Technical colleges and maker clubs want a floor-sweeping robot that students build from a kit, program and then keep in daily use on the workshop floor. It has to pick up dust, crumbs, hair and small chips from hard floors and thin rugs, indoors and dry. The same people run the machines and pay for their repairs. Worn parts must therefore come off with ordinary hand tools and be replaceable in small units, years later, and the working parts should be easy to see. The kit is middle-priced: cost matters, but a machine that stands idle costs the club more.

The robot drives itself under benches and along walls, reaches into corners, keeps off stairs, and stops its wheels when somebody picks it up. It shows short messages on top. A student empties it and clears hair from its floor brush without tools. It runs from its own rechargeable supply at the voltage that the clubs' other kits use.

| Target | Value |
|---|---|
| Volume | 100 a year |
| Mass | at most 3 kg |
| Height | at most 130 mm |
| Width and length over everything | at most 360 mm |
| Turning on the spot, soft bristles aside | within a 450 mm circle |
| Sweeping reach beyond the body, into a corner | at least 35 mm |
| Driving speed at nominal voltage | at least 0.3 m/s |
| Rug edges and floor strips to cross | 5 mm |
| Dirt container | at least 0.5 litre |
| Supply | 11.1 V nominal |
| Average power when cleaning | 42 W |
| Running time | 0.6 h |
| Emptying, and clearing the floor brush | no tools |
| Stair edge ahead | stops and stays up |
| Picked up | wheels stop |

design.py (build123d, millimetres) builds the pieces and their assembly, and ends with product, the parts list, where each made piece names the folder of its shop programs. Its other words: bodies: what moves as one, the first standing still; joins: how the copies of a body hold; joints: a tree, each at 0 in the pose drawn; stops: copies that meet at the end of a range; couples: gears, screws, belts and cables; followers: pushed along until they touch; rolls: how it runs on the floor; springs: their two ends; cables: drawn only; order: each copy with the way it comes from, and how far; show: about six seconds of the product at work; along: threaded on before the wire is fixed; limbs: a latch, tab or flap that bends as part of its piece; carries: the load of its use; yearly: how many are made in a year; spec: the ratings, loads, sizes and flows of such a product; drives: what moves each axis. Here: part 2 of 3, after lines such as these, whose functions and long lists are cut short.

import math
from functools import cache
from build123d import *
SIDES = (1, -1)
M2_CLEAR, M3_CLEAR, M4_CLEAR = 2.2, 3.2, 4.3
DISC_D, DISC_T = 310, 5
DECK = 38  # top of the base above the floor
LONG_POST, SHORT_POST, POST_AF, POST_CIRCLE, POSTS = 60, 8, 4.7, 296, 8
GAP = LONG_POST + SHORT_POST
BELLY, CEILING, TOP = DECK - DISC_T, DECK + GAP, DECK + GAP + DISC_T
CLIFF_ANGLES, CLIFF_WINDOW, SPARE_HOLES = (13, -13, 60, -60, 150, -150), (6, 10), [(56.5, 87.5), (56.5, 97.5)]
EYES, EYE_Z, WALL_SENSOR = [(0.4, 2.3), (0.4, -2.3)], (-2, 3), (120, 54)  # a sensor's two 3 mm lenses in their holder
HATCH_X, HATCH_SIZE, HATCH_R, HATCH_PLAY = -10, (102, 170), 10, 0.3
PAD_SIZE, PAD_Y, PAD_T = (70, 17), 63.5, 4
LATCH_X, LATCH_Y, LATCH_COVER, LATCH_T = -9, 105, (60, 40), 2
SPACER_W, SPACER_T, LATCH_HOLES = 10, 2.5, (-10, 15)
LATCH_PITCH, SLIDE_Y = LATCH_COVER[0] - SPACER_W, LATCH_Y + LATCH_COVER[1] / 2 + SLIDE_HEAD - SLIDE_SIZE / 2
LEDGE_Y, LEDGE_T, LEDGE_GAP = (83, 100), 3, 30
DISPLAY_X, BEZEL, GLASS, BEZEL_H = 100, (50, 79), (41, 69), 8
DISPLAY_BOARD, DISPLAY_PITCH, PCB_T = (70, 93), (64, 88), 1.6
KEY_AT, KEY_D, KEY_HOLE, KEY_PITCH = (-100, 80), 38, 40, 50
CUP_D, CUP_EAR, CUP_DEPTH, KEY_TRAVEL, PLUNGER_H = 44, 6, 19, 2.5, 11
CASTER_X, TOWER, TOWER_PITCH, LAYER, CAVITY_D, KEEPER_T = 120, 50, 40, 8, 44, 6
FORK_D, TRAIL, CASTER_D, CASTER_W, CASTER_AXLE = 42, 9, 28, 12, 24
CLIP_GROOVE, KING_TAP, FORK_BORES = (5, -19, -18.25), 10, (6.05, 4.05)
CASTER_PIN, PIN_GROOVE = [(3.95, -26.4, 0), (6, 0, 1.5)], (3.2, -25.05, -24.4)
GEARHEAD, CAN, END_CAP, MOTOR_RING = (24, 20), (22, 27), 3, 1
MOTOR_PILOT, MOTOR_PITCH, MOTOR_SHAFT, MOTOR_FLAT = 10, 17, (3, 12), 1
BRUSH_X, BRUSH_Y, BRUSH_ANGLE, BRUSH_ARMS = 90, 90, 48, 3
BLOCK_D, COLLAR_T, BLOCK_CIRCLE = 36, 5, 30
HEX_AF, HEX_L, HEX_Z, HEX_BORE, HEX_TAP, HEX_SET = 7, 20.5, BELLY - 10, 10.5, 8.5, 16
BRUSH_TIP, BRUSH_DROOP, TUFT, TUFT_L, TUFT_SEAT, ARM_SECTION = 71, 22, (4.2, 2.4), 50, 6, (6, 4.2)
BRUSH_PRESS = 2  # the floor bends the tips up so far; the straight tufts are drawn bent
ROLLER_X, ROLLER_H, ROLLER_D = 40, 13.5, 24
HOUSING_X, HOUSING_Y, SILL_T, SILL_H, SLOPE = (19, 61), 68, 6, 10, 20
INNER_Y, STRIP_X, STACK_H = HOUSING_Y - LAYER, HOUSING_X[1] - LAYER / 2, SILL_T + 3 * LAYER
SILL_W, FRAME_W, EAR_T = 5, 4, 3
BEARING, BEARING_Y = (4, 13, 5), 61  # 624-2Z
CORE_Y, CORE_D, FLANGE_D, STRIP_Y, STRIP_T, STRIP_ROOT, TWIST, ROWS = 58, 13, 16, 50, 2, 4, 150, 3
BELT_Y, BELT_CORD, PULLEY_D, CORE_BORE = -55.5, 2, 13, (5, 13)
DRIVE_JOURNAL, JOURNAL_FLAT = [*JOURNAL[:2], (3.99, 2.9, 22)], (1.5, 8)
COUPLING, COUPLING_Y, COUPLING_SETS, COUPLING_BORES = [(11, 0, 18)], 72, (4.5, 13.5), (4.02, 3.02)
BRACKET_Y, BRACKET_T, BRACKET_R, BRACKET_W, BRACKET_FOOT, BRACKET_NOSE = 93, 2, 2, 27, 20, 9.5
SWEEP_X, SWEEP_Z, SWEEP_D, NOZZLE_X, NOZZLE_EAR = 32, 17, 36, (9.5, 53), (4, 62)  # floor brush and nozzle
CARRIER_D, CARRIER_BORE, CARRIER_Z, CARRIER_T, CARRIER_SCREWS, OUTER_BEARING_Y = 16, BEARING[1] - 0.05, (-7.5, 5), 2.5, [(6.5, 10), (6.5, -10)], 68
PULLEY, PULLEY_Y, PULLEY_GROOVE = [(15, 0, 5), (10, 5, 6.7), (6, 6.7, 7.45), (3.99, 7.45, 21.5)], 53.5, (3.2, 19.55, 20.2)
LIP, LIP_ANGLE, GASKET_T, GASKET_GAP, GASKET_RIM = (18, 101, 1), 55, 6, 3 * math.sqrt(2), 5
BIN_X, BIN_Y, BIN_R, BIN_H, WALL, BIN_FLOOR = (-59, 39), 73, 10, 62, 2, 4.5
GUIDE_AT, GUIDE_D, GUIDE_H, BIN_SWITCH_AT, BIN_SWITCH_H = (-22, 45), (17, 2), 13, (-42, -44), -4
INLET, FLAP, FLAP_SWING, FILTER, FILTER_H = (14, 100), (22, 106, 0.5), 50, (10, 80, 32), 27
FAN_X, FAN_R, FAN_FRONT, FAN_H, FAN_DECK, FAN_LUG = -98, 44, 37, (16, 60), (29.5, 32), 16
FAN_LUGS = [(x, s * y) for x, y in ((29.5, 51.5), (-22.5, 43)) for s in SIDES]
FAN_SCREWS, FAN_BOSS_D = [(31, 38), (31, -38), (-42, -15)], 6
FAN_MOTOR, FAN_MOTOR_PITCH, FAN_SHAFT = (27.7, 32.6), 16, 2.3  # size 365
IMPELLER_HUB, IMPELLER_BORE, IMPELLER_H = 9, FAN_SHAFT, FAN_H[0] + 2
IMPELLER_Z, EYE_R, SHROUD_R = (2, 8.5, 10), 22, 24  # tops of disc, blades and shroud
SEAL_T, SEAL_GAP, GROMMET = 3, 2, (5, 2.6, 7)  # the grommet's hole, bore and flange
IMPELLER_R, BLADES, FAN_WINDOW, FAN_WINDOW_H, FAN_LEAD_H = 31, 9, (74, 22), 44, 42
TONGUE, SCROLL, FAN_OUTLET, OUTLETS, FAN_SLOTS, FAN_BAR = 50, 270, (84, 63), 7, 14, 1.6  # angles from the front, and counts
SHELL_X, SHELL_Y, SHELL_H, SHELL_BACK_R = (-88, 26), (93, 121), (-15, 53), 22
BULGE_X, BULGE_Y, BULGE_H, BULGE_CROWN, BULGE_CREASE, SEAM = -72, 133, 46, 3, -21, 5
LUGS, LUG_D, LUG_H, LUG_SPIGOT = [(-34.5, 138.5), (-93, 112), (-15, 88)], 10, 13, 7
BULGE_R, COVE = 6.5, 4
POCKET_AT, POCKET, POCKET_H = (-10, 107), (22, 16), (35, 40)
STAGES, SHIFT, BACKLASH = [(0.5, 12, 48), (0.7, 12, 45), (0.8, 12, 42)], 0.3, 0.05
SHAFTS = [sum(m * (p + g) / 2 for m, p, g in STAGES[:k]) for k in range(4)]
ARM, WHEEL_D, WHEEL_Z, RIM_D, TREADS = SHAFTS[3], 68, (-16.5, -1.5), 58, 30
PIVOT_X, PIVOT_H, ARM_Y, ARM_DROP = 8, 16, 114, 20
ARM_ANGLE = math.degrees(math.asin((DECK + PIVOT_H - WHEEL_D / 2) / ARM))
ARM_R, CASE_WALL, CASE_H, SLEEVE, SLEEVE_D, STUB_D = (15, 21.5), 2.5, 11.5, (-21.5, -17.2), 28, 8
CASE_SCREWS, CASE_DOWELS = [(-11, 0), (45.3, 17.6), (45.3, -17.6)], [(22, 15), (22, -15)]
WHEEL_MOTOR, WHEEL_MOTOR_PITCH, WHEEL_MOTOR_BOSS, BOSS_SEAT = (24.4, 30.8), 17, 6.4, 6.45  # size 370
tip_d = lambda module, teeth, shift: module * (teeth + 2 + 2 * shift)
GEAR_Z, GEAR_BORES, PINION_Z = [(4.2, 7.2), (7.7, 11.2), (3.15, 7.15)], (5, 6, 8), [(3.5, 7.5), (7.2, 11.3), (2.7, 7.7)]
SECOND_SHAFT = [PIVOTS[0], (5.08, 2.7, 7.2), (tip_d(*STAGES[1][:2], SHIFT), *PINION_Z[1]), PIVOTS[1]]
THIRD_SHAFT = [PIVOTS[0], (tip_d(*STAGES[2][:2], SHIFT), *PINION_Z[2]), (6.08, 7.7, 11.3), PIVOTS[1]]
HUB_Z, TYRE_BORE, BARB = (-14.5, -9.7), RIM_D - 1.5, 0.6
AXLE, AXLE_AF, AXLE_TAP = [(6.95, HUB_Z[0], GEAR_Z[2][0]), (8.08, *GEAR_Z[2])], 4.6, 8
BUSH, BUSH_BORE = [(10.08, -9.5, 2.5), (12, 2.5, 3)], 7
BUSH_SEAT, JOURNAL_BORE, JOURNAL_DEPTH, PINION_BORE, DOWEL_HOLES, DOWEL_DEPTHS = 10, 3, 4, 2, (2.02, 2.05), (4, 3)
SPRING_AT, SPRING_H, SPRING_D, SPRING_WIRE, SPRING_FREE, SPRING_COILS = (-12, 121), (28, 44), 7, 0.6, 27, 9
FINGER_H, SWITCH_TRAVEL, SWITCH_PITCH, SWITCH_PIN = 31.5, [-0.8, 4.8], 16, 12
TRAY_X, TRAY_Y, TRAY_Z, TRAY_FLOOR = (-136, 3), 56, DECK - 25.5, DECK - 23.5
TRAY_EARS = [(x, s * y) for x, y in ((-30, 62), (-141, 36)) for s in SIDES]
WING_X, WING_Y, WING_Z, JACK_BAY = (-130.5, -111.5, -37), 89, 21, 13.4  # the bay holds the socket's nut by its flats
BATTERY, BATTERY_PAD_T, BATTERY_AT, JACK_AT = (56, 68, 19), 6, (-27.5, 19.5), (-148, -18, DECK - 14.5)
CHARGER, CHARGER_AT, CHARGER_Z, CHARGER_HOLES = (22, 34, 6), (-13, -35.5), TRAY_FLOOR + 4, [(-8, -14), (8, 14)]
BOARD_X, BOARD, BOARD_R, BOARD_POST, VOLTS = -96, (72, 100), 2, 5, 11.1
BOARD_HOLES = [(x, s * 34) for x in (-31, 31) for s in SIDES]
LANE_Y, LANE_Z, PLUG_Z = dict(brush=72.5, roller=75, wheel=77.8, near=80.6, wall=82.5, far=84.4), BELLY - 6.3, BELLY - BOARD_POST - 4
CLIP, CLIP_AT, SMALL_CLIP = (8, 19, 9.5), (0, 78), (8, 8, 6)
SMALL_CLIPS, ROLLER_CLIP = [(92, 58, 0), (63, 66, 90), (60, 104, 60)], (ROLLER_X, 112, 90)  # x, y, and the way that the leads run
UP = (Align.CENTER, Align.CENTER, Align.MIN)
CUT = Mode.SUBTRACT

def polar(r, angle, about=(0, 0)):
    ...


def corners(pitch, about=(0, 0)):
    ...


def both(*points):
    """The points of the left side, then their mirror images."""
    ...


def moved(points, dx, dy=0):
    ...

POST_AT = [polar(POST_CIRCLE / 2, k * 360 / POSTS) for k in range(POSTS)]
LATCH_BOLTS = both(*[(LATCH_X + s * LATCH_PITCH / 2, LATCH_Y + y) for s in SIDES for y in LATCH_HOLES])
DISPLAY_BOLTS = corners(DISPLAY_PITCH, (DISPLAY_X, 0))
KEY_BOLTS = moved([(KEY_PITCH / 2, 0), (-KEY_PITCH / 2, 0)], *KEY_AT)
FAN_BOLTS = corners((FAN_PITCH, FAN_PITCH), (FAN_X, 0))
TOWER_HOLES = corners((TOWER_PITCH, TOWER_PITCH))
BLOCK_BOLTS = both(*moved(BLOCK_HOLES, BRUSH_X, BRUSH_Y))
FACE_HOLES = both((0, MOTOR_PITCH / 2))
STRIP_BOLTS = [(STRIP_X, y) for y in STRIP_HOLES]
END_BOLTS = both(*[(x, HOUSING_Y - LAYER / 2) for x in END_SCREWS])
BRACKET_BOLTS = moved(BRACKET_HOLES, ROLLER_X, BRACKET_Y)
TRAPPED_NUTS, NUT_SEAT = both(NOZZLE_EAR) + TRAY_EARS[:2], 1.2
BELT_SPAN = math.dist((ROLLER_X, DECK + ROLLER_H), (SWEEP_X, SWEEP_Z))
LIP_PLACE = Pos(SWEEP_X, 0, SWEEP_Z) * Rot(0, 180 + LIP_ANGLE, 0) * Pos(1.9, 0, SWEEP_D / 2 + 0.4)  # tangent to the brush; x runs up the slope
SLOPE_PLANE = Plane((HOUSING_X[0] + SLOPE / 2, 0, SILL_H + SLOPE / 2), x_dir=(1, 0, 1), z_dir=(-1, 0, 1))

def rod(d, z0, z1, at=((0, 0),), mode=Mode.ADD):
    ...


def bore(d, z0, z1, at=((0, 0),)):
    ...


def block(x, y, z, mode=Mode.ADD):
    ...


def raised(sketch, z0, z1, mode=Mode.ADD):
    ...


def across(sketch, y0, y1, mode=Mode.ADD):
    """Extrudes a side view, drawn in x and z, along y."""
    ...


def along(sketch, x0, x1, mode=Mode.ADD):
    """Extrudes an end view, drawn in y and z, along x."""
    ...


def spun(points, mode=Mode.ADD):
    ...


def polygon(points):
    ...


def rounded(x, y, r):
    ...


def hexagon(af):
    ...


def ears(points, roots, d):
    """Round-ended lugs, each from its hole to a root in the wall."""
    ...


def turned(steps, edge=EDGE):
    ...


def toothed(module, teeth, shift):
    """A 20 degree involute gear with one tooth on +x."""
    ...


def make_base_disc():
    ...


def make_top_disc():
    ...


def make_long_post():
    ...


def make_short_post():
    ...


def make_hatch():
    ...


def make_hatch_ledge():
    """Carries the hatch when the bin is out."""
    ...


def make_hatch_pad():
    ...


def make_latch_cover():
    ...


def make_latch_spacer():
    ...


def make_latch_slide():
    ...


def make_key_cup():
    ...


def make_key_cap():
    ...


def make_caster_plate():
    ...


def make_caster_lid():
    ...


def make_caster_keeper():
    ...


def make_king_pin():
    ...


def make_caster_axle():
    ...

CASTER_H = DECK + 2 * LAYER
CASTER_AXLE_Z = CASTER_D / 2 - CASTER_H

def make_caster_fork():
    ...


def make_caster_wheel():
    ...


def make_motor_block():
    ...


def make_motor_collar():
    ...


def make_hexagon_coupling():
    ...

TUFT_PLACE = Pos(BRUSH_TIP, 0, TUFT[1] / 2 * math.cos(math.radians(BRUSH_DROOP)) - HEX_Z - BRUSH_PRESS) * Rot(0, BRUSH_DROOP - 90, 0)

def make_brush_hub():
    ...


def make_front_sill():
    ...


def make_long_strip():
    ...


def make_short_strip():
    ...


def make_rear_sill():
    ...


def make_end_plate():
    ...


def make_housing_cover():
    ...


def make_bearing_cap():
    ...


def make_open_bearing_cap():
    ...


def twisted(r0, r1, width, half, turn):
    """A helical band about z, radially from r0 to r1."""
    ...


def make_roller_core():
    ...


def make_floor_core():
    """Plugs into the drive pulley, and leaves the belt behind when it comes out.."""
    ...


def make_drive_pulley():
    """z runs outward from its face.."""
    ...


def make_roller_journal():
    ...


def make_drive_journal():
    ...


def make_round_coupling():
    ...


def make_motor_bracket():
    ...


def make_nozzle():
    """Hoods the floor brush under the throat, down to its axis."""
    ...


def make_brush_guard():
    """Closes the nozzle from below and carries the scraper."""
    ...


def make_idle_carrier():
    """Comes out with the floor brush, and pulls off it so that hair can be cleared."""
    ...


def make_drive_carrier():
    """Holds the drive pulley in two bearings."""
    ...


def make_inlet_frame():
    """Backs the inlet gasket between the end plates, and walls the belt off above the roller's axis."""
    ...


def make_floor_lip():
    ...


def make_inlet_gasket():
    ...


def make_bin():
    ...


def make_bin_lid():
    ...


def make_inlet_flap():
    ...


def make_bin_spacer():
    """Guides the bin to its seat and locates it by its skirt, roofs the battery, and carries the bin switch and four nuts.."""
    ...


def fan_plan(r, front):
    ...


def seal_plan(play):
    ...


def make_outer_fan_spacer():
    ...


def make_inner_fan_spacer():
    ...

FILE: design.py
def make_fan_housing():
    (bottom, top), inside, tongue = FAN_H, FAN_R - WALL, IMPELLER_R + 2
    with BuildPart() as p:
        raised(fan_plan(FAN_R, FAN_FRONT), bottom, GAP - 0.3)
        roots = [(x, math.copysign(inside, y)) if x > 0 else polar(inside - 1, math.degrees(math.atan2(y, x))) for x, y in FAN_LUGS]
        raised(ears(FAN_LUGS, roots, 9), top - FAN_LUG, top)
        bore(4.4, top - FAN_LUG, top, FAN_LUGS)
        raised(fan_plan(inside, FAN_FRONT - WALL), FAN_DECK[1], GAP, CUT)
        raised(seal_plan(-0.5), top - SEAL_GAP - WALL, top - SEAL_GAP)  # the seal's ledge
        # Volute, outlet slots, eye and barred inlet window. The scroll is narrow where it passes the flat front
        rod(FAN_BOSS_D, bottom, FAN_DECK[0], FAN_SCREWS[2:])
        (first, spread), last = FAN_OUTLET, TONGUE - SCROLL + 360
        with BuildSketch(Plane.XY.offset(bottom)):
            with BuildLine():
                for k in range(4):
                    ThreePointArc(*[polar(tongue + (inside - tongue) * t / 4, TONGUE - SCROLL * t / 4) for t in (k, k + 0.5, k + 1)])
                ThreePointArc(*[polar(inside, angle) for angle in (last, (last + first) / 2, first - 6)])
                Line(polar(inside, first - 6), polar(tongue, TONGUE))
            make_face()
        extrude(amount=FAN_DECK[0] - bottom, mode=CUT)
        with Locations((0, 0, bottom + 1.5)):
            with PolarLocations(FAN_R - 1, OUTLETS, start_angle=first, angular_range=spread):
                Box(6, 5, 11, align=UP, mode=CUT)
        spun([(EYE_R, FAN_DECK[0] - 2), (SHROUD_R - 0.8, FAN_DECK[0] - 2), (SHROUD_R - 0.8, FAN_DECK[0]), (EYE_R, FAN_DECK[0])])  # runs inside the shroud
        with BuildSketch(Plane.XY.offset(FAN_DECK[0])):
            Circle(EYE_R)
            Circle(FAN_MOTOR[0] / 2 + 0.5, mode=CUT)
            with PolarLocations(18, 3):
                Rectangle(14, 4, mode=CUT)
        extrude(amount=FAN_DECK[1] - FAN_DECK[0], mode=CUT)
        bore(MOTOR_PILOT + 0.3, *FAN_DECK)
        bore(2.8, *FAN_DECK, both((0, FAN_MOTOR_PITCH / 2)))
        pitch = (FAN_WINDOW[0] + FAN_BAR) / FAN_SLOTS
        with Locations((FAN_FRONT, 0, FAN_WINDOW_H)):
            with GridLocations(0, pitch, 1, FAN_SLOTS):
                Box(3 * WALL, pitch - FAN_BAR, FAN_WINDOW[1], mode=CUT)
        with Locations((0, FAN_R, FAN_LEAD_H)):
            Cylinder(GROMMET[0] / 2, 4 * WALL, rotation=(90, 0, 0), mode=CUT)
        bore(1.7, bottom, bottom + 9, FAN_SCREWS)
    return p.part


def make_fan_seal():
    """Between the housing's ledge and the inner spacer.."""
    with BuildPart() as p:
        raised(seal_plan(0.2), 0, SEAL_T)
    return p.part


def make_fan_cover():
    with BuildPart() as p:
        raised(fan_plan(FAN_R, FAN_FRONT), 0, WALL)
        rod(FAN_BOSS_D, 0, WALL, FAN_SCREWS[2:])
        bore(2.5, 0, WALL, FAN_SCREWS)
    return p.part


def make_impeller():
    """Turns clockwise, seen from above. The shroud ties the blades' tops, so that they can't dish the disc.."""
    disc, blades, shroud = IMPELLER_Z
    with BuildPart() as p:
        spun([(0, 0), (IMPELLER_R, 0), (IMPELLER_R, disc), (9, disc), (3.5, 6), (3.5, IMPELLER_HUB), (0, IMPELLER_HUB)])
        with BuildLine(mode=Mode.PRIVATE) as camber:
            ThreePointArc(polar(17, 0), polar(23, 24), polar(IMPELLER_R - 0.8, 44))
        with BuildSketch(Plane.XY.offset(disc)):
            with PolarLocations(0, BLADES):
                SlotArc(camber.edge(), 1.2)
        extrude(amount=blades - disc)
        spun([(SHROUD_R, blades), (IMPELLER_R, blades), (IMPELLER_R, shroud), (SHROUD_R, shroud)])
        bore(IMPELLER_BORE, 0, IMPELLER_HUB)
    return p.part


# Wheel housings, drawn for the left side; z = 0 is the deck

def bulge_plan(inset):
    front, rear, outer = SHELL_X[1] - inset, BULGE_X + inset, BULGE_Y - inset
    with BuildSketch() as s:
        with BuildLine():
            Polyline((BULGE_CREASE, outer), (rear, outer), (rear, SHELL_Y[0] + 8), (front, SHELL_Y[0] + 8), (front, outer + 1))
            ThreePointArc((front, outer + 1), (PIVOT_X - 4, outer + BULGE_CROWN), (BULGE_CREASE, outer))
        make_face()
        fillet(s.vertices().sort_by_distance((front, outer, 0))[0], 9 - inset)
        fillet(s.vertices().sort_by_distance((BULGE_CREASE, outer, 0))[0], 10 + inset)
    return s.sketch


def shell_plan(inset):
    with BuildSketch() as s:
        add(bulge_plan(inset))
        fillet(s.vertices().sort_by_distance((BULGE_X, BULGE_Y, 0))[0], 3 - inset)
        add(rounded((SHELL_X[0] + inset, SHELL_X[1] - inset), (SHELL_Y[0] + inset, SHELL_Y[1] - inset), 3 - inset))
        fillet(s.vertices().sort_by_distance((BULGE_X, SHELL_Y[1], 0))[0], COVE + inset)
    return s.sketch


def cove():
    """Blends the bulge into the wall: up its rear, along its top and round both corners."""
    wall, knee, rear, front = SHELL_Y[1], BULGE_H - BULGE_R, BULGE_X + BULGE_R, SHELL_X[1] - BULGE_R
    r = BULGE_R + COVE
    with BuildPart() as p:
        with BuildLine(Plane.XZ.offset(-wall)) as path:
            Line((rear - r, SEAM), (rear - r, knee))
            CenterArc((rear, knee), r, 180, -90)
            Line((rear, knee + r), (front, knee + r))
            CenterArc((front, knee), r, 90, -90)
        with BuildSketch(Plane.XY.offset(SEAM)):
            with Locations((BULGE_X - COVE, wall - 1.5)):
                Rectangle(COVE + 1, COVE + 1.5, align=Align.MIN)
            with Locations((BULGE_X - COVE, wall + COVE)):
                Circle(COVE, mode=CUT)
        sweep(path=path.wire())
    return p.part


def shell_body(inset):
    (rear, front), top, bulge = SHELL_X, SHELL_H[1] - inset, BULGE_H - inset
    with BuildPart() as side:
        raised(bulge_plan(inset), SEAM, bulge)
        fillet(side.edges().group_by(Axis.Z)[-1].filter_by(lambda e: e.center().Y > SHELL_Y[0] + 9), BULGE_R - inset)
    with BuildPart() as p:
        with BuildSketch(mode=Mode.PRIVATE) as view:
            Polygon((rear + inset, SEAM), (front - inset, SEAM), (front - inset, top), (rear + inset, top), align=None)
            fillet(view.vertices().sort_by_distance((rear, top, 0))[0], SHELL_BACK_R - inset)
        across(view.sketch, SHELL_Y[0] + inset, SHELL_Y[1] - inset)
        if not inset:
            fillet(p.edges().filter_by(lambda e: e.center().Z > SEAM + 1 and abs(e.tangent_at(0.5).Y) < 0.5), 1.5)
        add(side.part)
        if not inset:
            add(cove())
        raised(shell_plan(inset), SEAM, top, Mode.INTERSECT)
    return p.part


def arm_outline():
    lean = math.degrees(math.asin((ARM_R[1] - ARM_R[0]) / ARM))
    small, large = [polar(ARM_R[0], s * (90 + lean)) for s in SIDES], [polar(ARM_R[1], s * (90 + lean), (ARM, 0)) for s in SIDES]
    with BuildSketch() as s:
        with BuildLine():
            ThreePointArc(small[0], (-ARM_R[0], 0), small[1])
            ThreePointArc(large[0], (ARM + ARM_R[1], 0), large[1])
            Line(small[0], large[0])
            Line(small[1], large[1])
        make_face()
    return s.sketch


def swung(drop):
    """The arm's outline in the side view, let down by drop degrees."""
    return Pos(PIVOT_X, PIVOT_H) * Rot(0, 0, 180 + ARM_ANGLE + drop) * arm_outline()


LUG_ROOTS = [(LUGS[0][0], BULGE_Y - 1), (SHELL_X[0] + 1, LUGS[1][1]), (LUGS[2][0], SHELL_Y[0] + 1)]
PIVOT_SEATS = [(SLEEVE_D + 0.3, SHELL_Y[0], ARM_Y + SLEEVE[1] - 0.3), (STUB_D + 0.3, ARM_Y + CASE_H + CASE_WALL + 2.3, BULGE_Y + 1.3)]  # bore, from, to


def make_upper_shell_left():
    (x, y), (deep, wide), roof = POCKET_AT, POCKET, SHELL_H[1] - 1
    with BuildPart() as p:
        add(shell_body(0))
        raised(ears(LUGS, LUG_ROOTS, LUG_D), SEAM, LUG_H)
        raised(ears(LUGS, LUG_ROOTS, LUG_D) - ears(LUGS, LUG_ROOTS, LUG_SPIGOT + 0.4) - shell_plan(-0.2), 0.3, SEAM)  # hoods the lower shell's lugs
        add(shell_body(WALL), mode=CUT)
        bore(2.4, SEAM, LUG_H, LUGS)
        bore(4, LUG_H - 1, LUG_H, LUGS)
        block((x - deep / 2 - WALL, x + deep / 2 + WALL), (SHELL_Y[0] + 1, y + wide / 2 + WALL), (POCKET_H[0], roof))
        block((x - deep / 2, x + deep / 2), (y - wide / 2, y + wide / 2), (POCKET_H[1], SHELL_H[1]), CUT)
        # Seats of the drop switch, the spring and the pivot, and the arm's upper stop
        block((x - 5.2, x + 5.2), (y - 3.2, y + 3.2), POCKET_H, CUT)
        bore(1.7, *POCKET_H, [(x + s * SWITCH_PITCH / 2, y) for s in SIDES])
        with Locations((x, SHELL_Y[0], POCKET_H[1] + 2)):
            Cylinder(1.5, 14, rotation=(90, 0, 0), mode=CUT)
        rod(SPRING_D + 2, SPRING_H[1], BULGE_H - 0.5, [SPRING_AT])
        rod(SPRING_D - 2.2, SPRING_H[1] - 2.5, SPRING_H[1], [SPRING_AT])
        across(polygon([(-47, SEAM), (-43, SEAM), (-43, BULGE_H - 1), (-47, BULGE_H - 1)]) - swung(0), ARM_Y + 2, ARM_Y + CASE_H)
        for (d, y0, y1), wall in zip(PIVOT_SEATS, (SHELL_Y[0] + 1, PIVOT_SEATS[1][2])):
            seat = (max(y0, wall), y1) if d > SLEEVE_D else (y0, y1)
            block((PIVOT_X - d / 2 - 2.5, PIVOT_X + d / 2 + 2.5), seat, (SEAM, PIVOT_H + d / 2 + 3))
            block((PIVOT_X - d / 2, PIVOT_X + d / 2), (y0, y1), (SEAM, PIVOT_H), CUT)
            with Locations((PIVOT_X, (y0 + y1) / 2, PIVOT_H)):
                Cylinder(d / 2, y1 - y0, rotation=(90, 0, 0), mode=CUT)
    return p.part


def make_lower_shell_left():
    bottom = SHELL_H[0]
    with BuildPart() as p:
        raised(shell_plan(0), bottom, SEAM)
        raised(ears(LUGS, LUG_ROOTS, LUG_SPIGOT), 0, SEAM)
        raised(shell_plan(WALL), bottom, SEAM, CUT)
        bore(M3_CLEAR, 0, SEAM, LUGS)
        # The floor, whose edge is the arm's lower stop, and the pivot's saddles
        across(polygon([(-4, bottom), (SHELL_X[1] - 1, bottom), (SHELL_X[1] - 1, bottom + 3), (-4, bottom + 3)]) - swung(ARM_DROP), ARM_Y - 0.5, BULGE_Y - 3)
        block((2, SHELL_X[1] - 1), (SHELL_Y[0] + 1.5, ARM_Y), (bottom, bottom + 3))
        for d, y0, y1 in PIVOT_SEATS:
            block((PIVOT_X - d / 2 + 0.2, PIVOT_X + d / 2 - 0.2), (y0, y1 - 0.1), (bottom + 1, PIVOT_H - d / 6))
            with Locations((PIVOT_X, (y0 + y1) / 2, PIVOT_H)):
                Cylinder(d / 2, y1 - y0, rotation=(90, 0, 0), mode=CUT)
    return p.part


def mirrored(left):
    with BuildPart() as p:
        add(left)
        mirror(about=Plane.XZ, mode=Mode.REPLACE)
    return p.part


def make_upper_shell_right():
    return mirrored(make_upper_shell_left())


def make_lower_shell_right():
    return mirrored(make_lower_shell_left())


# Wheel drive

def make_gear_case_left():
    rear, across_z = PIVOT_X - SPRING_AT[0], SPRING_AT[1] - ARM_Y
    with BuildPart() as p:
        raised(arm_outline(), 0, CASE_H)
        spun([(0, SLEEVE[0]), (SLEEVE_D / 2, SLEEVE[0]), (SLEEVE_D / 2, SLEEVE[1]), (ARM_R[0], SLEEVE[1]), (ARM_R[0], 0), (0, 0)])
        rod(16, BUSH[0][1] + 0.5, 0, [(ARM, 0)])
        rod(JOURNAL_BORE + 3.5, -3, 0, [(SHAFTS[1], 0)])
        with Locations(Rot(0, 0, ARM_ANGLE)):
            seat, finger, lane = SPRING_H[0] - PIVOT_H, FINGER_H - PIVOT_H, POCKET_AT[1] - ARM_Y
            block((rear - 4.5, rear + 4.5), (0, seat), (across_z - 4.5, across_z + 4.5))
            with Locations((rear, seat, across_z)):
                Cylinder(SPRING_D / 2 - 1.1, 2.5, rotation=(-90, 0, 0), align=UP)
            block((0, PIVOT_X - POCKET_AT[0] + 3), (finger - 4, finger), (lane - 4, lane + 4))
        bore(WHEEL_MOTOR[0] + 0.6, SLEEVE[0], 0)
        with BuildSketch(Plane.XY.offset(CASE_WALL)):
            SlotOverall(WHEEL_MOTOR_PITCH + 8, 10, rotation=90)
            for x, (module, _, teeth) in zip(SHAFTS[1:], STAGES):
                with Locations((x, 0)):
                    Circle(tip_d(module, teeth, -SHIFT) / 2 + 0.9)
        extrude(amount=CASE_H, mode=CUT)
        bore(BOSS_SEAT, 0, CASE_WALL)
        bore(M3_CLEAR, 0, CASE_WALL, both((0, WHEEL_MOTOR_PITCH / 2)))
        bore(6.2, WALL, CASE_WALL, both((0, WHEEL_MOTOR_PITCH / 2)))
        bore(JOURNAL_BORE, CASE_WALL - JOURNAL_DEPTH, CASE_WALL, [(x, 0) for x in SHAFTS[1:3]])
        bore(BUSH_SEAT, BUSH[0][1], CASE_WALL, [(ARM, 0)])
        bore(1.7, CASE_WALL, CASE_H, CASE_SCREWS)
        bore(DOWEL_HOLES[0], CASE_H - DOWEL_DEPTHS[0], CASE_H, CASE_DOWELS)
    return p.part


def make_gear_case_right():
    return mirrored(make_gear_case_left())


def make_gear_cover():
    with BuildPart() as p:
        raised(arm_outline(), 0, CASE_WALL)
        turned([(STUB_D + 3, 1, CASE_WALL + 2), (STUB_D, CASE_WALL + 2, CASE_WALL + 6)], 0.5)
        bore(JOURNAL_BORE, 0, CASE_WALL, [(x, 0) for x in SHAFTS[1:3]])
        bore(2.5, 0, CASE_WALL, CASE_SCREWS)
        rod(4.8, CASE_WALL, DOWEL_DEPTHS[1] + 1.2, CASE_DOWELS)
        bore(DOWEL_HOLES[1], 0, DOWEL_DEPTHS[1], CASE_DOWELS)
    return p.part


def gear(stage):
    module, _, teeth = STAGES[stage]
    with BuildPart() as p:
        raised(toothed(module, teeth, -SHIFT), *GEAR_Z[stage])
        bore(GEAR_BORES[stage], *GEAR_Z[stage])
    return p.part


def make_first_gear():
    return gear(0)


def make_second_gear():
    return gear(1)


def make_output_gear():
    return gear(2)


def make_motor_pinion():
    with BuildPart() as p:
        raised(toothed(*STAGES[0][:2], SHIFT), *PINION_Z[0])
        bore(PINION_BORE, *PINION_Z[0])
    return p.part


def pinion_shaft(steps, stage):
    with BuildPart() as p:
        turned([(d - 5 * STAGES[stage][0], z0, z1) if (z0, z1) == PINION_Z[stage] else (d, z0, z1) for d, z0, z1 in steps])
        raised(toothed(*STAGES[stage][:2], SHIFT), *PINION_Z[stage])
    return p.part


def make_second_pinion():
    return pinion_shaft(SECOND_SHAFT, 1)


def make_third_pinion():
    return pinion_shaft(THIRD_SHAFT, 2)


def make_wheel_axle():
    d, (end, shoulder) = AXLE[0][0], HUB_Z
    with BuildPart() as p:
        turned(AXLE)
        for s in SIDES:
            block((s * AXLE_AF / 2, s * d), (-d, d), (end, shoulder), CUT)
        bore(3, end, end + AXLE_TAP)
    return p.part


def make_wheel_bush():
    with BuildPart() as p:
        turned(BUSH)
        bore(BUSH_BORE, BUSH[0][1], BUSH[1][2])
    return p.part


def make_wheel_hub():
    (inner, outer), (face, back), rim = WHEEL_Z, HUB_Z, RIM_D / 2
    with BuildPart() as p:
        spun([(0, face), (rim - 4, face), (rim - WALL, inner), (rim - 0.5, inner), (rim, inner + 0.5),
              (rim, inner + 3), (rim + BARB, inner + 3), (rim, inner + 5), (rim, outer - 5), (rim + BARB, outer - 3), (rim, outer - 3), (rim, outer - 0.5), (rim - 0.5, outer),
              (rim - WALL, outer), (rim - WALL, face + WALL), (7, face + WALL), (7, back), (0, back)])
        with Locations((0, 0, face + 1)):
            with PolarLocations(rim / 2 + 2.5, 6):
                Box(rim - 8, 1.6, back - face - 1.5, align=UP)
        with BuildSketch(Plane.XY.offset(face)):
            Circle(AXLE[0][0] / 2 + 0.08)
            Rectangle(AXLE_AF + 0.15, 10, mode=Mode.INTERSECT)
        extrude(amount=back - face, mode=CUT)
    return p.part


def make_tyre():
    half = (WHEEL_Z[1] - WHEEL_Z[0]) / 2
    with BuildPart() as p:
        rod(WHEEL_D, -half, half)
        bore(TYRE_BORE, -half, half)
        for z, start in ((-half, 0), (0.5, 180 / TREADS)):
            with Locations((0, 0, z)):
                with PolarLocations(WHEEL_D / 2, TREADS, start_angle=start):
                    Box(3.6, 2.6, half - 0.5, align=UP, mode=CUT)
    return p.part


def make_wheel_spring():
    with BuildPart() as p:
        rod(SPRING_D, 0, SPRING_H[1] - SPRING_H[0])
        bore(SPRING_D - 2 * SPRING_WIRE, 0, SPRING_H[1] - SPRING_H[0])
    return p.part


# Electrics under the base

def tray_body(inset):
    """The box, a sloping wing on each side over the plugs and leads, and the charging socket's bay."""
    (rear, front), (tail, corner, nose), (x, y, _) = TRAY_X, WING_X, JACK_AT
    floor, half, tip, slant = TRAY_Z + inset, TRAY_Y - inset, WING_Y - inset, 1.15 * inset
    with BuildPart() as p:
        along(polygon([(-tip, BELLY), (-tip, WING_Z + inset), (-TRAY_Y, floor), (TRAY_Y, floor), (tip, WING_Z + inset), (tip, BELLY)]), tail, nose - inset)
        wing = [(tail + slant, 0), (tail + slant, TRAY_Y), (corner + slant, WING_Y), (nose, WING_Y)]
        raised(polygon(wing[1:] + [(u, -v) for u, v in wing[:0:-1]]), floor, BELLY, Mode.INTERSECT)
        raised(rounded((rear + inset, front - inset), (-half, half), 4 - 1.5 * inset), floor, BELLY)
        block((x + inset, rear + inset), (y - JACK_BAY / 2 - WALL + inset, y + JACK_BAY / 2 + WALL - inset), (floor, BELLY))
    return p.part

def make_tray():
    (rear, front), floor, (x, y), (deep, wide, _) = TRAY_X, TRAY_FLOOR, BATTERY_AT, BATTERY
    with BuildPart() as p:
        add(tray_body(0))
        roots = [(u, math.copysign(TRAY_Y - 1, v)) if u > rear else (rear + 1, v) for u, v in TRAY_EARS]
        raised(ears(TRAY_EARS, roots, 9), BELLY - EAR_T, BELLY)
        add(tray_body(WALL), mode=CUT)
        bore(3.4, BELLY - EAR_T, BELLY, TRAY_EARS)
        block((x - deep / 2 - 0.4 - WALL, x - deep / 2 - 0.4), (y - wide / 2 - 2.4, TRAY_Y - 1), (floor, floor + 6))
        block((x - deep / 2 - 1, front - 1), (y - wide / 2 - 2.4, y - wide / 2 - 0.4), (floor, floor + 6))
        rod(5, floor, CHARGER_Z, moved(CHARGER_HOLES, *CHARGER_AT))
        bore(1.7, floor - 1.1, CHARGER_Z, moved(CHARGER_HOLES, *CHARGER_AT))
        for s in SIDES:
            block((WING_X[2] - WALL, WING_X[2]), (s * (LANE_Y["brush"] - 2), s * (LANE_Y["far"] + 1.5)), (LANE_Z - 2, BELLY), CUT)  # the leads come in
            with Locations(Rot(0, 0, s * CLIFF_ANGLES[4]) * Pos(POST_CIRCLE / 2 - 8, 0, BELLY)):
                Box(3 * WALL, 3, 6, mode=CUT)
        with Locations(Plane.YZ.offset(JACK_AT[0])):
            bore(8.2, 0, WALL, [JACK_AT[1:]])
        block((rear, rear + WALL), (-6.5, 6.5), (floor, floor + 11), CUT)  # USB plug
        with Locations(*[(rear, s * (TRAY_Y - 10), BELLY - 8) for s in SIDES], (rear, 19, BELLY - 8)):
            with GridLocations(0, 3.5, 1, 3):
                Box(3 * WALL, 1.8, 10, mode=CUT)  # vents, high in the rear wall
    return p.part


def make_battery_pad():
    with BuildPart() as p:
        with BuildSketch():
            RectangleRounded(BATTERY[0] - 16, BATTERY[1] - 18, 3)
        extrude(amount=BATTERY_PAD_T)
    return p.part


def make_control_board():
    """Hangs with its parts downward, so its y is the robot's -y."""
    with BuildPart() as p:
        with BuildSketch():
            RectangleRounded(*BOARD, BOARD_R)
        extrude(amount=PCB_T)
        bore(M3_CLEAR, 0, PCB_T, [(x, -y) for x, y in BOARD_HOLES])
    return p.part


def make_sensor_holder():
    """Plugs a cliff window from below, or lies on its side to look ahead; +x is outward. Each lens has a tube of its own."""
    (deep, wide), (bottom, top) = CLIFF_WINDOW, EYE_Z
    with BuildPart() as p:
        raised(rounded((0.1 - deep / 2, deep / 2 - 0.1), (0.1 - wide / 2, wide / 2 - 0.1), 0.6), bottom, top)
        block((-5, 0), (0.1 - wide / 2, wide / 2 - 0.1), (bottom, 0))
        bore(3.1, bottom, top, EYES)
        with BuildSketch(Plane.XY.offset(bottom)):
            SlotCenterPoint((-4, 0), (-2.2, 0), 1.9)  # the lead's way
        extrude(amount=top - bottom, mode=CUT)
    return p.part


# Bought parts

def screw(d, length, head):
    """head: its outline as (r, z), from the rim of the bearing face to the axis."""
    with BuildPart() as p:
        spun([(0, -length), (0.38 * d, -length), (d / 2, 0.12 * d - length), (d / 2, min(0, head[0][1])), *head])
    return p.part


def hex_head(af, height):
    corner, bevel = af / math.sqrt(3) + 0.01, 0.06 * af
    with BuildPart() as p:
        raised(hexagon(af), 0, height)
        spun([(0, 0), (af / 2 - 0.02, 0), (corner, bevel), (corner, height - bevel), (af / 2 - 0.02, height), (0, height)], Mode.INTERSECT)
    return p.part


@cache
def make_bolt(d, length):
    with BuildPart() as p:
        add(hex_head(*{3: (5.5, 2), 4: (7, 2.8)}[d]))
        turned([(d, -length, 0.5)])
    return p.part


@cache
def make_nut(d):
    af, height = {3: (5.5, 2.4), 4: (7, 3.2), 7: (10, 2), 8: (13, 4)}[d]
    with BuildPart() as p:
        add(hex_head(af, height))
        bore(d, 0, height)
    return p.part


@cache
def make_lock_nut(d):
    collar, height = {3: (5.2, 4), 4: (6.6, 5)}[d]
    with BuildPart() as p:
        add(make_nut(d))
        turned([(collar, 1, height)])
        bore(d, 0, height)
    return p.part


@cache
def make_pan_screw(d, length):
    r, high = {2: (2, 1.6), 2.2: (2.1, 1.8), 2.5: (2.5, 2.1), 2.9: (2.75, 2.4), 3: (2.8, 2.4)}[d]
    return screw(d, length, [(r, 0), (r, 0.45 * high), (0.6 * r, high), (0, high)])


@cache
def make_cap_screw(d, length):
    r, key = {2: (1.9, 0.8), 3: (2.75, 1.3)}[d]
    return screw(d, length, [(r, 0), (r, 0.9 * d), (0.9 * r, d), (key, d), (key, d / 2), (0, d / 2)])


@cache
def make_pin(d, z0, z1):
    with BuildPart() as p:
        turned([(d, z0, z1)], d / 10)
    return p.part


@cache
def make_ring(outside, inside, height):
    with BuildPart() as p:
        rod(outside, 0, height)
        bore(inside, 0, height)
    return p.part


def make_e_clip(groove, outside, thickness):
    with BuildPart() as p:
        add(make_ring(outside, groove, thickness))
        block((0, outside), (-0.41 * groove, 0.41 * groove), (0, thickness), CUT)
    return p.part


@cache
def make_box(x, y, z, r=0.3):
    with BuildPart() as p:
        raised(rounded((-x / 2, x / 2), (-y / 2, y / 2), r), 0, z)
    return p.part


def make_board_post():
    with BuildPart() as p:
        raised(hexagon(5.5), -BOARD_POST, 0)
        rod(3, 0, 8)
        bore(3, -BOARD_POST, -1)
    return p.part


def make_gearhead():
    with BuildPart() as p:
        turned([(MOTOR_PILOT, -1.5, 0), (GEARHEAD[0], 0, GEARHEAD[1])])
        bore(MOTOR_SHAFT[0] + 0.06, -1.5, 6.2)
        bore(2, 0, 5, FACE_HOLES)
    return p.part


def make_motor_cap():
    with BuildPart() as p:
        turned([(CAN[0], 0, END_CAP)])
    return p.part


def make_gearmotor_shaft():
    d, length = MOTOR_SHAFT
    with BuildPart() as p:
        turned([(d, -length, 6)])
        block((MOTOR_FLAT, d), (-d, d), (-length, -3), CUT)
    return p.part


def make_wheel_motor():
    d, length = WHEEL_MOTOR
    with BuildPart() as p:
        turned([(d - 2, -length - 2.6, -length - 1), (d - 4, -length - 1, -length), (d, -length, 0), (WHEEL_MOTOR_BOSS, 0, 1.7)])
        block((6, 10), (-5, 5), (-length - 6.6, -length - 2.6))  # encoder board's socket
        bore(2.06, -length - 3, 2)
        bore(3, -3.5, 0, both((0, WHEEL_MOTOR_PITCH / 2)))
    return p.part


def make_wheel_rotor():
    tail = -WHEEL_MOTOR[1] - 3.1
    with BuildPart() as p:
        turned([(10, tail - 2.5, tail), (2, tail, PINION_Z[0][0]), (2.03, *PINION_Z[0])], 0.2)  # the shaft's end is knurled
    return p.part


def make_fan_motor():
    with BuildPart() as p:
        turned([(MOTOR_PILOT, -2, 0), (FAN_MOTOR[0], 0, FAN_MOTOR[1])], 0.6)
        bore(FAN_SHAFT + 0.06, -2, FAN_MOTOR[1])
        bore(2.5, 0, 3.5, both((0, FAN_MOTOR_PITCH / 2)))
    return p.part


def make_fan_rotor():
    end = IMPELLER_H - FAN_DECK[1]
    with BuildPart() as p:
        turned([(FAN_SHAFT + 0.04, end, end + IMPELLER_HUB), (FAN_SHAFT, end + IMPELLER_HUB, FAN_MOTOR[1])], 0.2)  # the shaft's end is knurled
    return p.part


def make_grommet():
    hole, inside, flange = GROMMET
    with BuildPart() as p:
        turned([(flange, -WALL - 1.2, -WALL), (hole, -WALL, 0), (flange, 0, 1.2)])
        bore(inside, -WALL - 1.2, 1.2)
    return p.part


def make_drop_switch():
    with BuildPart() as p:
        block((-5, 5), (-3, 3), (-6.5, 5.5))
        block((-SWITCH_PITCH / 2 - 2.5, SWITCH_PITCH / 2 + 2.5), (-3, 3), (0, 1.5))
        bore(2.4, 0, 1.5, [(s * SWITCH_PITCH / 2, 0) for s in SIDES])
        bore(2.1, -6.5, 4.5)
    return p.part


def make_key_switch():
    with BuildPart() as p:
        turned([(10, -10, 0), (7, 0, 6)])
        for s in SIDES:
            block((s * 1.5, s * 2), (-1, 1), (-14, -10))
        bore(4.1, -3, 6)
    return p.part


def make_jack():
    with BuildPart() as p:
        turned([(6.5, -13, -8), (8, -8, 0), (10, 0, 2)])
        bore(5.7, -7, 2)
    return p.part


def make_charger():
    deep, wide, high = CHARGER
    with BuildPart() as p:
        add(make_box(deep, wide, PCB_T))
        block((2 - deep / 2, deep / 2 - 2), (6 - wide / 2, wide / 2 - 6), (PCB_T, high))  # its parts
        bore(2.4, 0, PCB_T, CHARGER_HOLES)
    return p.part


def make_lens():
    """The T-1 (3 mm) case of an emitter or a phototransistor; z = 0 is the face of its flange."""
    with BuildPart() as p:
        rod(3.8, -1, 0)
        rod(3, 0, 4.2)
        fillet(p.edges().group_by(Axis.Z)[-1], 1.4)
    return p.part


def make_display_board():
    with BuildPart() as p:
        add(make_box(*DISPLAY_BOARD, PCB_T))
        bore(M3_CLEAR, 0, PCB_T, corners(DISPLAY_PITCH))
    return p.part


def make_display_bezel():
    with BuildPart() as p:
        add(make_box(*BEZEL, BEZEL_H))
        with Locations((0, 0, BEZEL_H - 3.2)):
            add(make_box(*GLASS, 4), mode=CUT)
    return p.part


def make_filter():
    deep, wide, high = FILTER
    with BuildPart() as p:
        Box(deep, wide, high, align=UP)
        for s in SIDES:
            with Locations((s * (deep / 2 - 4), s * 1.2, 3)):
                with GridLocations(0, 4.8, 1, 15):
                    Box(8, 1.8, high - 6, align=UP, mode=CUT)
    return p.part


def make_bristle_tuft():
    """Straight as bought; drawn as the floor bends it."""
    free, lift = TUFT_L - TUFT_SEAT, BRUSH_PRESS / math.cos(math.radians(BRUSH_DROOP)) + 0.1
    with BuildPart() as p:
        with BuildLine(Plane.XZ):
            Line((0, TUFT_L), (0, free))
            TangentArc((0, free), (lift, 0), tangent=(0, -1))
        with BuildSketch(Plane.XY.offset(TUFT_L)):
            RectangleRounded(TUFT[1], TUFT[0], 0.3)
        sweep()
    return p.part


def make_bristle_strip(d):
    with BuildPart() as p:
        add(twisted(STRIP_ROOT, math.sqrt(d * d - STRIP_T ** 2) / 2, STRIP_T, STRIP_Y, 20))
    return p.part


def make_belt():
    with BuildPart() as p:
        with BuildSketch(mode=Mode.PRIVATE) as loop:
            SlotCenterPoint((BELT_SPAN / 2, 0), (0, 0), PULLEY_D)
        with BuildSketch(Plane.YZ.offset(BELT_SPAN / 2)):
            with Locations((PULLEY_D / 2, 0)):
                Circle(BELT_CORD / 2)
        sweep(path=loop.sketch.wire())
    return p.part


def make_cable_clip(deep, wide, high):
    """Its snap-shut gate is drawn closed"""
    with BuildPart() as p:
        Box(deep, wide, high, align=UP)
        block((-deep / 2, deep / 2), (1.2 - wide / 2, wide / 2 - 1.2), (1.2, high - 1.2), CUT)
    return p.part


# Places

def at(points, z, turn=(0, 0, 0)):
    return [Pos(x, y, z) * Rot(*turn) for x, y in points]


OVER = (180, 0, 0)  # a fastener that goes in from below
ON_DECK, ON_SLOPE = Pos(0, 0, DECK), Pos(0, 0, DECK) * SLOPE_PLANE.location
ARMS = [Plane((PIVOT_X, s * ARM_Y, DECK + PIVOT_H), x_dir=(-math.cos(math.radians(ARM_ANGLE)), 0, -math.sin(math.radians(ARM_ANGLE))), z_dir=(0, s, 0)).location for s in SIDES]
SHAFT_PLACES = [[arm * Pos(x, 0) for arm in ARMS] for x in SHAFTS]
BRUSHES = [Pos(BRUSH_X, s * BRUSH_Y) * Rot(0, 0, s * BRUSH_ANGLE) for s in SIDES]
BRUSH_MOTORS = at(both((BRUSH_X, BRUSH_Y)), DECK + LAYER)
ROLLERS = [Plane((x, 0, z), x_dir=(0, 0, 1), z_dir=(0, 1, 0)).location for x, z in ((ROLLER_X, DECK + ROLLER_H), (SWEEP_X, SWEEP_Z))]
ROLLER_ENDS = [roller * Rot(*turn) for roller in ROLLERS for turn in ((0, 0, 0), OVER)]
ROLLER_MOTOR = ROLLERS[0] * Pos(0, 0, BRACKET_Y)
CASTER, FAN, KEY = Pos(CASTER_X, 0, CASTER_H), Pos(FAN_X, 0, DECK), Pos(*KEY_AT, CEILING)
CASTER_PIN_PLACE = CASTER * Pos(-TRAIL, CASTER_AXLE / 2, CASTER_AXLE_Z) * Rot(-90, 0, 0)
CLIFFS = [Rot(0, 0, angle) * Pos(POST_CIRCLE / 2, 0, BELLY) for angle in CLIFF_ANGLES]
DROP_SWITCHES = at(both(POCKET_AT), DECK + POCKET_H[1])
DISPLAY_Z, BOARD_Z = TOP - BEZEL_H - PCB_T, BELLY - BOARD_POST
FLAP_PLACE = ON_SLOPE * Pos(2, 0, GASKET_GAP + WALL)
JACK, BIN_SWITCH = Pos(*JACK_AT) * Rot(0, -90, 0), Pos(*BIN_SWITCH_AT, DECK + BIN_SWITCH_H) * Rot(*OVER)
SENSORS = CLIFFS + at(both(WALL_SENSOR), BELLY - CLIFF_WINDOW[0] / 2 + 0.1, (0, -90, 0))
LENSES = [[p * Pos(*eye, EYE_Z[1]) * Rot(*OVER) for p in SENSORS] for eye in EYES]
SLIDES = [Pos(LATCH_X, s * SLIDE_Y, TOP) * Rot(0, 0, 90 - 90 * s) for s in SIDES]
INNER_BOLTS, OUTER_BOLTS = LATCH_BOLTS[::2], LATCH_BOLTS[1::2]
BEARINGS = [end * Pos(0, 0, BEARING_Y) for end in ROLLER_ENDS] + [ROLLER_ENDS[3] * Pos(0, 0, OUTER_BEARING_Y)]
CLIPS = [Pos(x, s * y, BELLY) * Rot(0, 0, s * way) * Rot(*OVER) for x, y, way in SMALL_CLIPS for s in SIDES] + [Pos(*ROLLER_CLIP[:2], BELLY) * Rot(0, 0, ROLLER_CLIP[2]) * Rot(*OVER)]
flat_to = lambda x, y: Rot(0, 0, 90 + math.degrees(math.atan2(y, x)))  # turns a hexagon's flat that way

if __name__ == "__main__":
    long_post, short_post, hatch_pad = make_long_post(), make_short_post(), make_hatch_pad()
    latch_cover, latch_spacer, latch_slide, caster_plate = make_latch_cover(), make_latch_spacer(), make_latch_slide(), make_caster_plate()
    motor_block, motor_collar, hex_coupling, brush_hub = make_motor_block(), make_motor_collar(), make_hexagon_coupling(), make_brush_hub()
    tuft, gearhead, gearmotor_shaft, long_strip, end_plate = make_bristle_tuft(), make_gearhead(), make_gearmotor_shaft(), make_long_strip(), make_end_plate()
    roller_journal, hatch_ledge, lens, small_clip = make_roller_journal(), make_hatch_ledge(), make_lens(), make_cable_clip(*SMALL_CLIP)
    roller_bristles, floor_bristles = make_bristle_strip(ROLLER_D), make_bristle_strip(2 * SWEEP_Z)  # the floor presses these 1 mm short; drawn so all round
    gear_cover, gears, motor_pinion = make_gear_cover(), [make_first_gear(), make_second_gear(), make_output_gear()], make_motor_pinion()
    second_pinion, third_pinion, axle, bush = make_second_pinion(), make_third_pinion(), make_wheel_axle(), make_wheel_bush()
    wheel_hub, tyre, spring, wheel_motor, wheel_rotor = make_wheel_hub(), make_tyre(), make_wheel_spring(), make_wheel_motor(), make_wheel_rotor()
    drop_switch, sensor_holder, board_post, cable_clip = make_drop_switch(), make_sensor_holder(), make_board_post(), make_cable_clip(*CLIP)
    ring, can, end_cap = make_ring(GEARHEAD[0] - 0.4, 6, MOTOR_RING), make_ring(CAN[0], 2, CAN[1]), make_motor_cap()
    spacer_turns = [(0, 0, 0), (0, 180, 0), (180, 0, 0), (0, 0, 180)]
    spacer_places = both((LATCH_X + LATCH_PITCH / 2, LATCH_Y), (LATCH_X - LATCH_PITCH / 2, LATCH_Y))
    strip_place = lambda height: Plane.YZ.location * Pos(0, DECK + height, STRIP_X - LAYER / 2)
    belt_place = Plane((SWEEP_X, BELT_Y, SWEEP_Z), x_dir=(ROLLER_X - SWEEP_X, 0, DECK + ROLLER_H - SWEEP_Z), z_dir=(0, 1, 0)).location

    assembly = Compound(children=[
        Pos(0, 0, BELLY) * make_base_disc(),  # Base disc-1
        Pos(0, 0, CEILING) * make_top_disc(),  # Top disc-1
        *[Pos(*p, DECK) * flat_to(*p) * long_post for p in POST_AT],  # Long post
        *[Pos(*p, DECK + LONG_POST) * flat_to(*p) * short_post for p in POST_AT],  # Short post
        *[Pos(*p, BELLY) * flat_to(*p) * Rot(*OVER) * make_bolt(3, 12) for p in POST_AT],  # Lower post bolt
        *[p * make_bolt(3, 10) for p in at(POST_AT, TOP)],  # Upper post bolt

        Pos(HATCH_X, 0, CEILING) * make_hatch(),  # Hatch-1
        *[p * hatch_pad for p in at(both((HATCH_X, PAD_Y)), CEILING - PAD_T)],  # Hatch pad
        *[p * latch_slide for p in SLIDES],  # Latch slide
        *[Pos(*p, TOP + SPACER_T / 2) * Rot(*turn) * Pos(0, 0, -SPACER_T / 2) * latch_spacer for p, turn in zip(spacer_places, spacer_turns)],  # Latch spacer
        *[Pos(LATCH_X, s * LATCH_Y, TOP + SPACER_T) * Rot(0, 0, 90 - 90 * s) * latch_cover for s in SIDES],  # Latch cover
        *[Pos(LATCH_X, 0, CEILING - LEDGE_T) * Rot(0, 0, 90 - 90 * s) * hatch_ledge for s in SIDES],  # Hatch ledge
        *[p * make_bolt(3, 12) for p in at(OUTER_BOLTS, TOP + SPACER_T + LATCH_T)],  # Latch bolt
        *[p * make_bolt(3, 16) for p in at(INNER_BOLTS, TOP + SPACER_T + LATCH_T)],  # Ledge bolt
        *[p * make_nut(3) for p in at(OUTER_BOLTS, CEILING, OVER) + at(INNER_BOLTS, CEILING - LEDGE_T, OVER)],  # Latch nut

        Pos(DISPLAY_X, 0, DISPLAY_Z) * make_display_board(),  # Display board-1
        Pos(DISPLAY_X, 0, TOP - BEZEL_H) * make_display_bezel(),  # Display bezel-1
        Pos(DISPLAY_X, 0, TOP - 3.2) * make_box(*GLASS, 3),  # Display glass-1
        *[p * make_ring(6, M3_CLEAR, BEZEL_H - DISC_T) for p in at(DISPLAY_BOLTS, TOP - BEZEL_H)],  # Display spacer
        *[p * make_bolt(3, 16) for p in at(DISPLAY_BOLTS, TOP)],  # Display bolt
        *[p * make_nut(3) for p in at(DISPLAY_BOLTS, DISPLAY_Z, OVER)],  # Display nut

        KEY * make_key_cup(),  # Key cup-1
        KEY * make_key_cap(),  # Key cap-1
        KEY * Pos(0, 0, -CUP_DEPTH) * make_key_switch(),  # Key switch-1
        KEY * Pos(0, 0, -CUP_DEPTH) * make_pin(4, 0, PLUNGER_H),  # Key plunger-1
        KEY * Pos(0, 0, WALL - CUP_DEPTH) * make_nut(7),  # Key switch nut-1
        *[p * make_bolt(3, 16) for p in at(KEY_BOLTS, TOP)],  # Key bolt
        *[p * make_nut(3) for p in at(KEY_BOLTS, CEILING - CUP_EAR, (180, 0, 90))],  # Key nut

        *[Pos(CASTER_X, 0, DECK + k * LAYER) * caster_plate for k in range(2)],  # Caster plate
        CASTER * make_caster_lid(),  # Caster lid-1
        Pos(CASTER_X, 0, BELLY - KEEPER_T) * make_caster_keeper(),  # Caster keeper-1
        *[p * make_bolt(3, 35) for p in at(moved(TOWER_HOLES, CASTER_X), BELLY - KEEPER_T, OVER)],  # Caster bolt
        CASTER * make_king_pin(),  # King pin-1
        CASTER * Pos(0, 0, LAYER) * make_ring(7, M3_CLEAR, 0.5),  # King pin washer-1
        CASTER * Pos(0, 0, LAYER + 0.5) * make_cap_screw(3, 16),  # King pin screw-1
        CASTER * Pos(0, 0, CLIP_GROOVE[1] + 0.03) * make_e_clip(CLIP_GROOVE[0], 11, 0.7),  # King pin clip-1
        CASTER * make_caster_fork(),  # Caster fork-1
        CASTER * Pos(-TRAIL, 0, CASTER_AXLE_Z) * Rot(90, 0, 0) * make_caster_wheel(),  # Caster wheel-1
        CASTER_PIN_PLACE * make_caster_axle(),  # Caster axle-1
        CASTER_PIN_PLACE * Pos(0, 0, PIN_GROOVE[1] + 0.03) * Rot(0, 0, -90) * make_e_clip(PIN_GROOVE[0], 7, 0.6),  # Caster axle clip-1

        *[p * motor_block for p in at(both((BRUSH_X, BRUSH_Y)), DECK)],  # Motor block
        *[p * motor_collar for p in BRUSH_MOTORS],  # Motor collar
        *[p * make_ring(7, M3_CLEAR, 0.5) for p in at(BLOCK_BOLTS, BELLY, OVER)],  # Block washer
        *[p * make_bolt(3, 22) for p in at(BLOCK_BOLTS, BELLY - 0.5, OVER)],  # Block bolt
        *[Pos(x, y, DECK + LAYER + COLLAR_T) * flat_to(x - BRUSH_X, y - math.copysign(BRUSH_Y, y)) * make_nut(3) for x, y in BLOCK_BOLTS],  # Block nut
        *[p * gearhead for p in BRUSH_MOTORS],  # Brush gearhead
        *[p * Pos(0, 0, GEARHEAD[1]) * ring for p in BRUSH_MOTORS],  # Brush motor flange
        *[p * Pos(0, 0, GEARHEAD[1] + MOTOR_RING) * can for p in BRUSH_MOTORS],  # Brush motor
        *[p * Pos(0, 0, GEARHEAD[1] + MOTOR_RING + CAN[1]) * end_cap for p in BRUSH_MOTORS],  # Brush motor cap
        *[p * Pos(0, 0, DECK + LAYER) * gearmotor_shaft for p in BRUSHES],  # Brush motor shaft
        *[m * p * make_pan_screw(2, 12) for m in BRUSH_MOTORS for p in at(FACE_HOLES, -LAYER, OVER)],  # Brush motor screw
        *[p * Pos(0, 0, HEX_Z) * Rot(0, 0, -90) * hex_coupling for p in BRUSHES],  # Hexagon coupling
        *[p * Pos(MOTOR_FLAT + 2.5, 0, HEX_Z + HEX_SET) * Rot(0, 90, 0) * make_pin(2, -2.5, 0) for p in BRUSHES],  # Brush set screw
        *[p * Pos(0, 0, HEX_Z) * brush_hub for p in BRUSHES],  # Brush hub
        *[p * Pos(0, 0, HEX_Z) * Rot(0, 0, k * 360 / BRUSH_ARMS) * TUFT_PLACE * tuft for p in BRUSHES for k in range(BRUSH_ARMS)],  # Bristle tuft
        *[p * Pos(0, 0, HEX_Z - 2.5) * Rot(*OVER) * make_pan_screw(3, 8) for p in BRUSHES],  # Brush screw

        strip_place(0) * make_front_sill(),  # Front sill-1
        *[strip_place(SILL_T + k * LAYER) * long_strip for k in (0, 2)],  # Long strip
        strip_place(SILL_T + LAYER) * make_short_strip(),  # Short strip-1
        Plane.YZ.location * Pos(0, DECK, HOUSING_X[0]) * make_rear_sill(),  # Rear sill-1
        *[Pos(0, y, DECK) * Rot(90, 0, 0) * end_plate for y in (HOUSING_Y, -INNER_Y)],  # End plate
        Pos(0, 0, DECK + STACK_H) * make_housing_cover(),  # Housing cover-1
        *[p * make_pan_screw(3, 12) for p in at(END_BOLTS, BELLY, OVER)],  # End plate screw
        *[p * make_bolt(3, 45) for p in at(STRIP_BOLTS, BELLY - EAR_T, (180, 0, 90))],  # Housing bolt
        ON_DECK * make_inlet_frame(),  # Inlet frame-1
        ON_SLOPE * make_inlet_gasket(),  # Inlet gasket-1
        ROLLERS[0] * make_roller_core(),  # Roller core-1
        ROLLERS[1] * make_floor_core(),  # Floor core-1
        *[ROLLERS[0] * Rot(0, 0, k * 360 / ROWS) * roller_bristles for k in range(ROWS)],  # Roller bristles
        *[ROLLERS[1] * Rot(0, 0, k * 360 / ROWS) * floor_bristles for k in range(ROWS)],  # Floor bristles
        ROLLER_ENDS[0] * Pos(0, 0, CORE_Y) * make_drive_journal(),  # Drive journal-1
        *[p * Pos(0, 0, CORE_Y) * roller_journal for p in ROLLER_ENDS[1:3]],  # Roller journal
        *[p * make_ring(6.9, BEARING[0], BEARING[2]) for p in BEARINGS],  # Bearing inner ring
        *[p * make_ring(BEARING[1], 7.1, BEARING[2]) for p in BEARINGS],  # Bearing outer ring
        ROLLER_ENDS[0] * Pos(0, 0, HOUSING_Y) * make_open_bearing_cap(),  # Open bearing cap-1
        ROLLER_ENDS[1] * Pos(0, 0, HOUSING_Y) * make_bearing_cap(),  # Bearing cap-1
        ROLLER_ENDS[2] * Pos(0, 0, HOUSING_Y) * make_idle_carrier(),  # Idle carrier-1
        ROLLER_ENDS[3] * Pos(0, 0, HOUSING_Y) * make_drive_carrier(),  # Drive carrier-1
        ROLLER_ENDS[3] * Pos(0, 0, PULLEY_Y) * make_drive_pulley(),  # Drive pulley-1
        ROLLER_ENDS[3] * Pos(0, 0, PULLEY_Y + PULLEY_GROOVE[1] + 0.03) * make_e_clip(PULLEY_GROOVE[0], 7, 0.6),  # Pulley clip-1
        *[ROLLER_ENDS[3] * p * make_pan_screw(2.2, 9.5) for p in at(CARRIER_SCREWS, HOUSING_Y + CARRIER_T)],  # Carrier screw
        belt_place * make_belt(),  # Belt-1
        ROLLERS[0] * Pos(0, 0, COUPLING_Y) * make_round_coupling(),  # Round coupling-1
        *[ROLLERS[0] * Pos(flat + 4, 0, COUPLING_Y + z) * Rot(0, 90, 0) * make_pin(3, -4, 0) for flat, z in zip((JOURNAL_FLAT[0], MOTOR_FLAT), COUPLING_SETS)],  # Roller set screw
        Pos(ROLLER_X, BRACKET_Y, DECK) * make_motor_bracket(),  # Motor bracket-1
        *[p * make_bolt(3, 12) for p in at(BRACKET_BOLTS, DECK + BRACKET_T)],  # Bracket bolt
        *[p * make_lock_nut(3) for p in at(BRACKET_BOLTS, BELLY, OVER)],  # Bracket nut
        ROLLER_MOTOR * gearhead,  # Roller gearhead-1
        ROLLER_MOTOR * Pos(0, 0, GEARHEAD[1]) * ring,  # Roller motor flange-1
        ROLLER_MOTOR * Pos(0, 0, GEARHEAD[1] + MOTOR_RING) * can,  # Roller motor-1
        ROLLER_MOTOR * Pos(0, 0, GEARHEAD[1] + MOTOR_RING + CAN[1]) * end_cap,  # Roller motor cap-1
        ROLLER_MOTOR * gearmotor_shaft,  # Roller motor shaft-1
        *[ROLLER_MOTOR * p * make_cap_screw(2, 6) for p in at(FACE_HOLES, -BRACKET_T, OVER)],  # Roller motor screw
        Pos(0, 0, 0) * make_nozzle(),  # Nozzle-1
        Pos(0, 0, 0) * make_brush_guard(),  # Brush guard-1
        LIP_PLACE * make_floor_lip(),  # Floor lip-1
        *[p * make_bolt(3, 12) for p in at(both(NOZZLE_EAR), BELLY - EAR_T, OVER)],  # Nozzle bolt

        ON_DECK * make_bin_spacer(),  # Bin spacer-1
        *[p * make_nut(3) for p in at(TRAPPED_NUTS, DECK + NUT_SEAT) + at(TRAY_EARS[2:], DECK)],  # Deck nut
        BIN_SWITCH * drop_switch,  # Bin switch-1
        Pos(*BIN_SWITCH_AT, DECK + BIN_FLOOR) * Rot(*OVER) * make_pin(2, 0, SWITCH_PIN),  # Bin plunger-1
        ON_DECK * make_bin(),  # Bin-1
        Pos(0, 0, DECK + BIN_H) * make_bin_lid(),  # Bin lid-1
        FLAP_PLACE * make_inlet_flap(),  # Inlet flap-1
        Pos(BIN_X[0] + WALL + FILTER[0] / 2, 0, DECK + FILTER_H) * make_filter(),  # Filter-1

        FAN * Pos(0, 0, FAN_H[1]) * make_outer_fan_spacer(),  # Outer fan spacer-1
        FAN * Pos(0, 0, FAN_H[1]) * make_inner_fan_spacer(),  # Inner fan spacer-1
        *[p * make_bolt(3, 16) for p in at(FAN_BOLTS, TOP)],  # Fan spacer bolt
        *[p * make_nut(3) for p in at(FAN_BOLTS, CEILING - LAYER, OVER)],  # Fan spacer nut
        FAN * make_fan_housing(),  # Fan housing-1
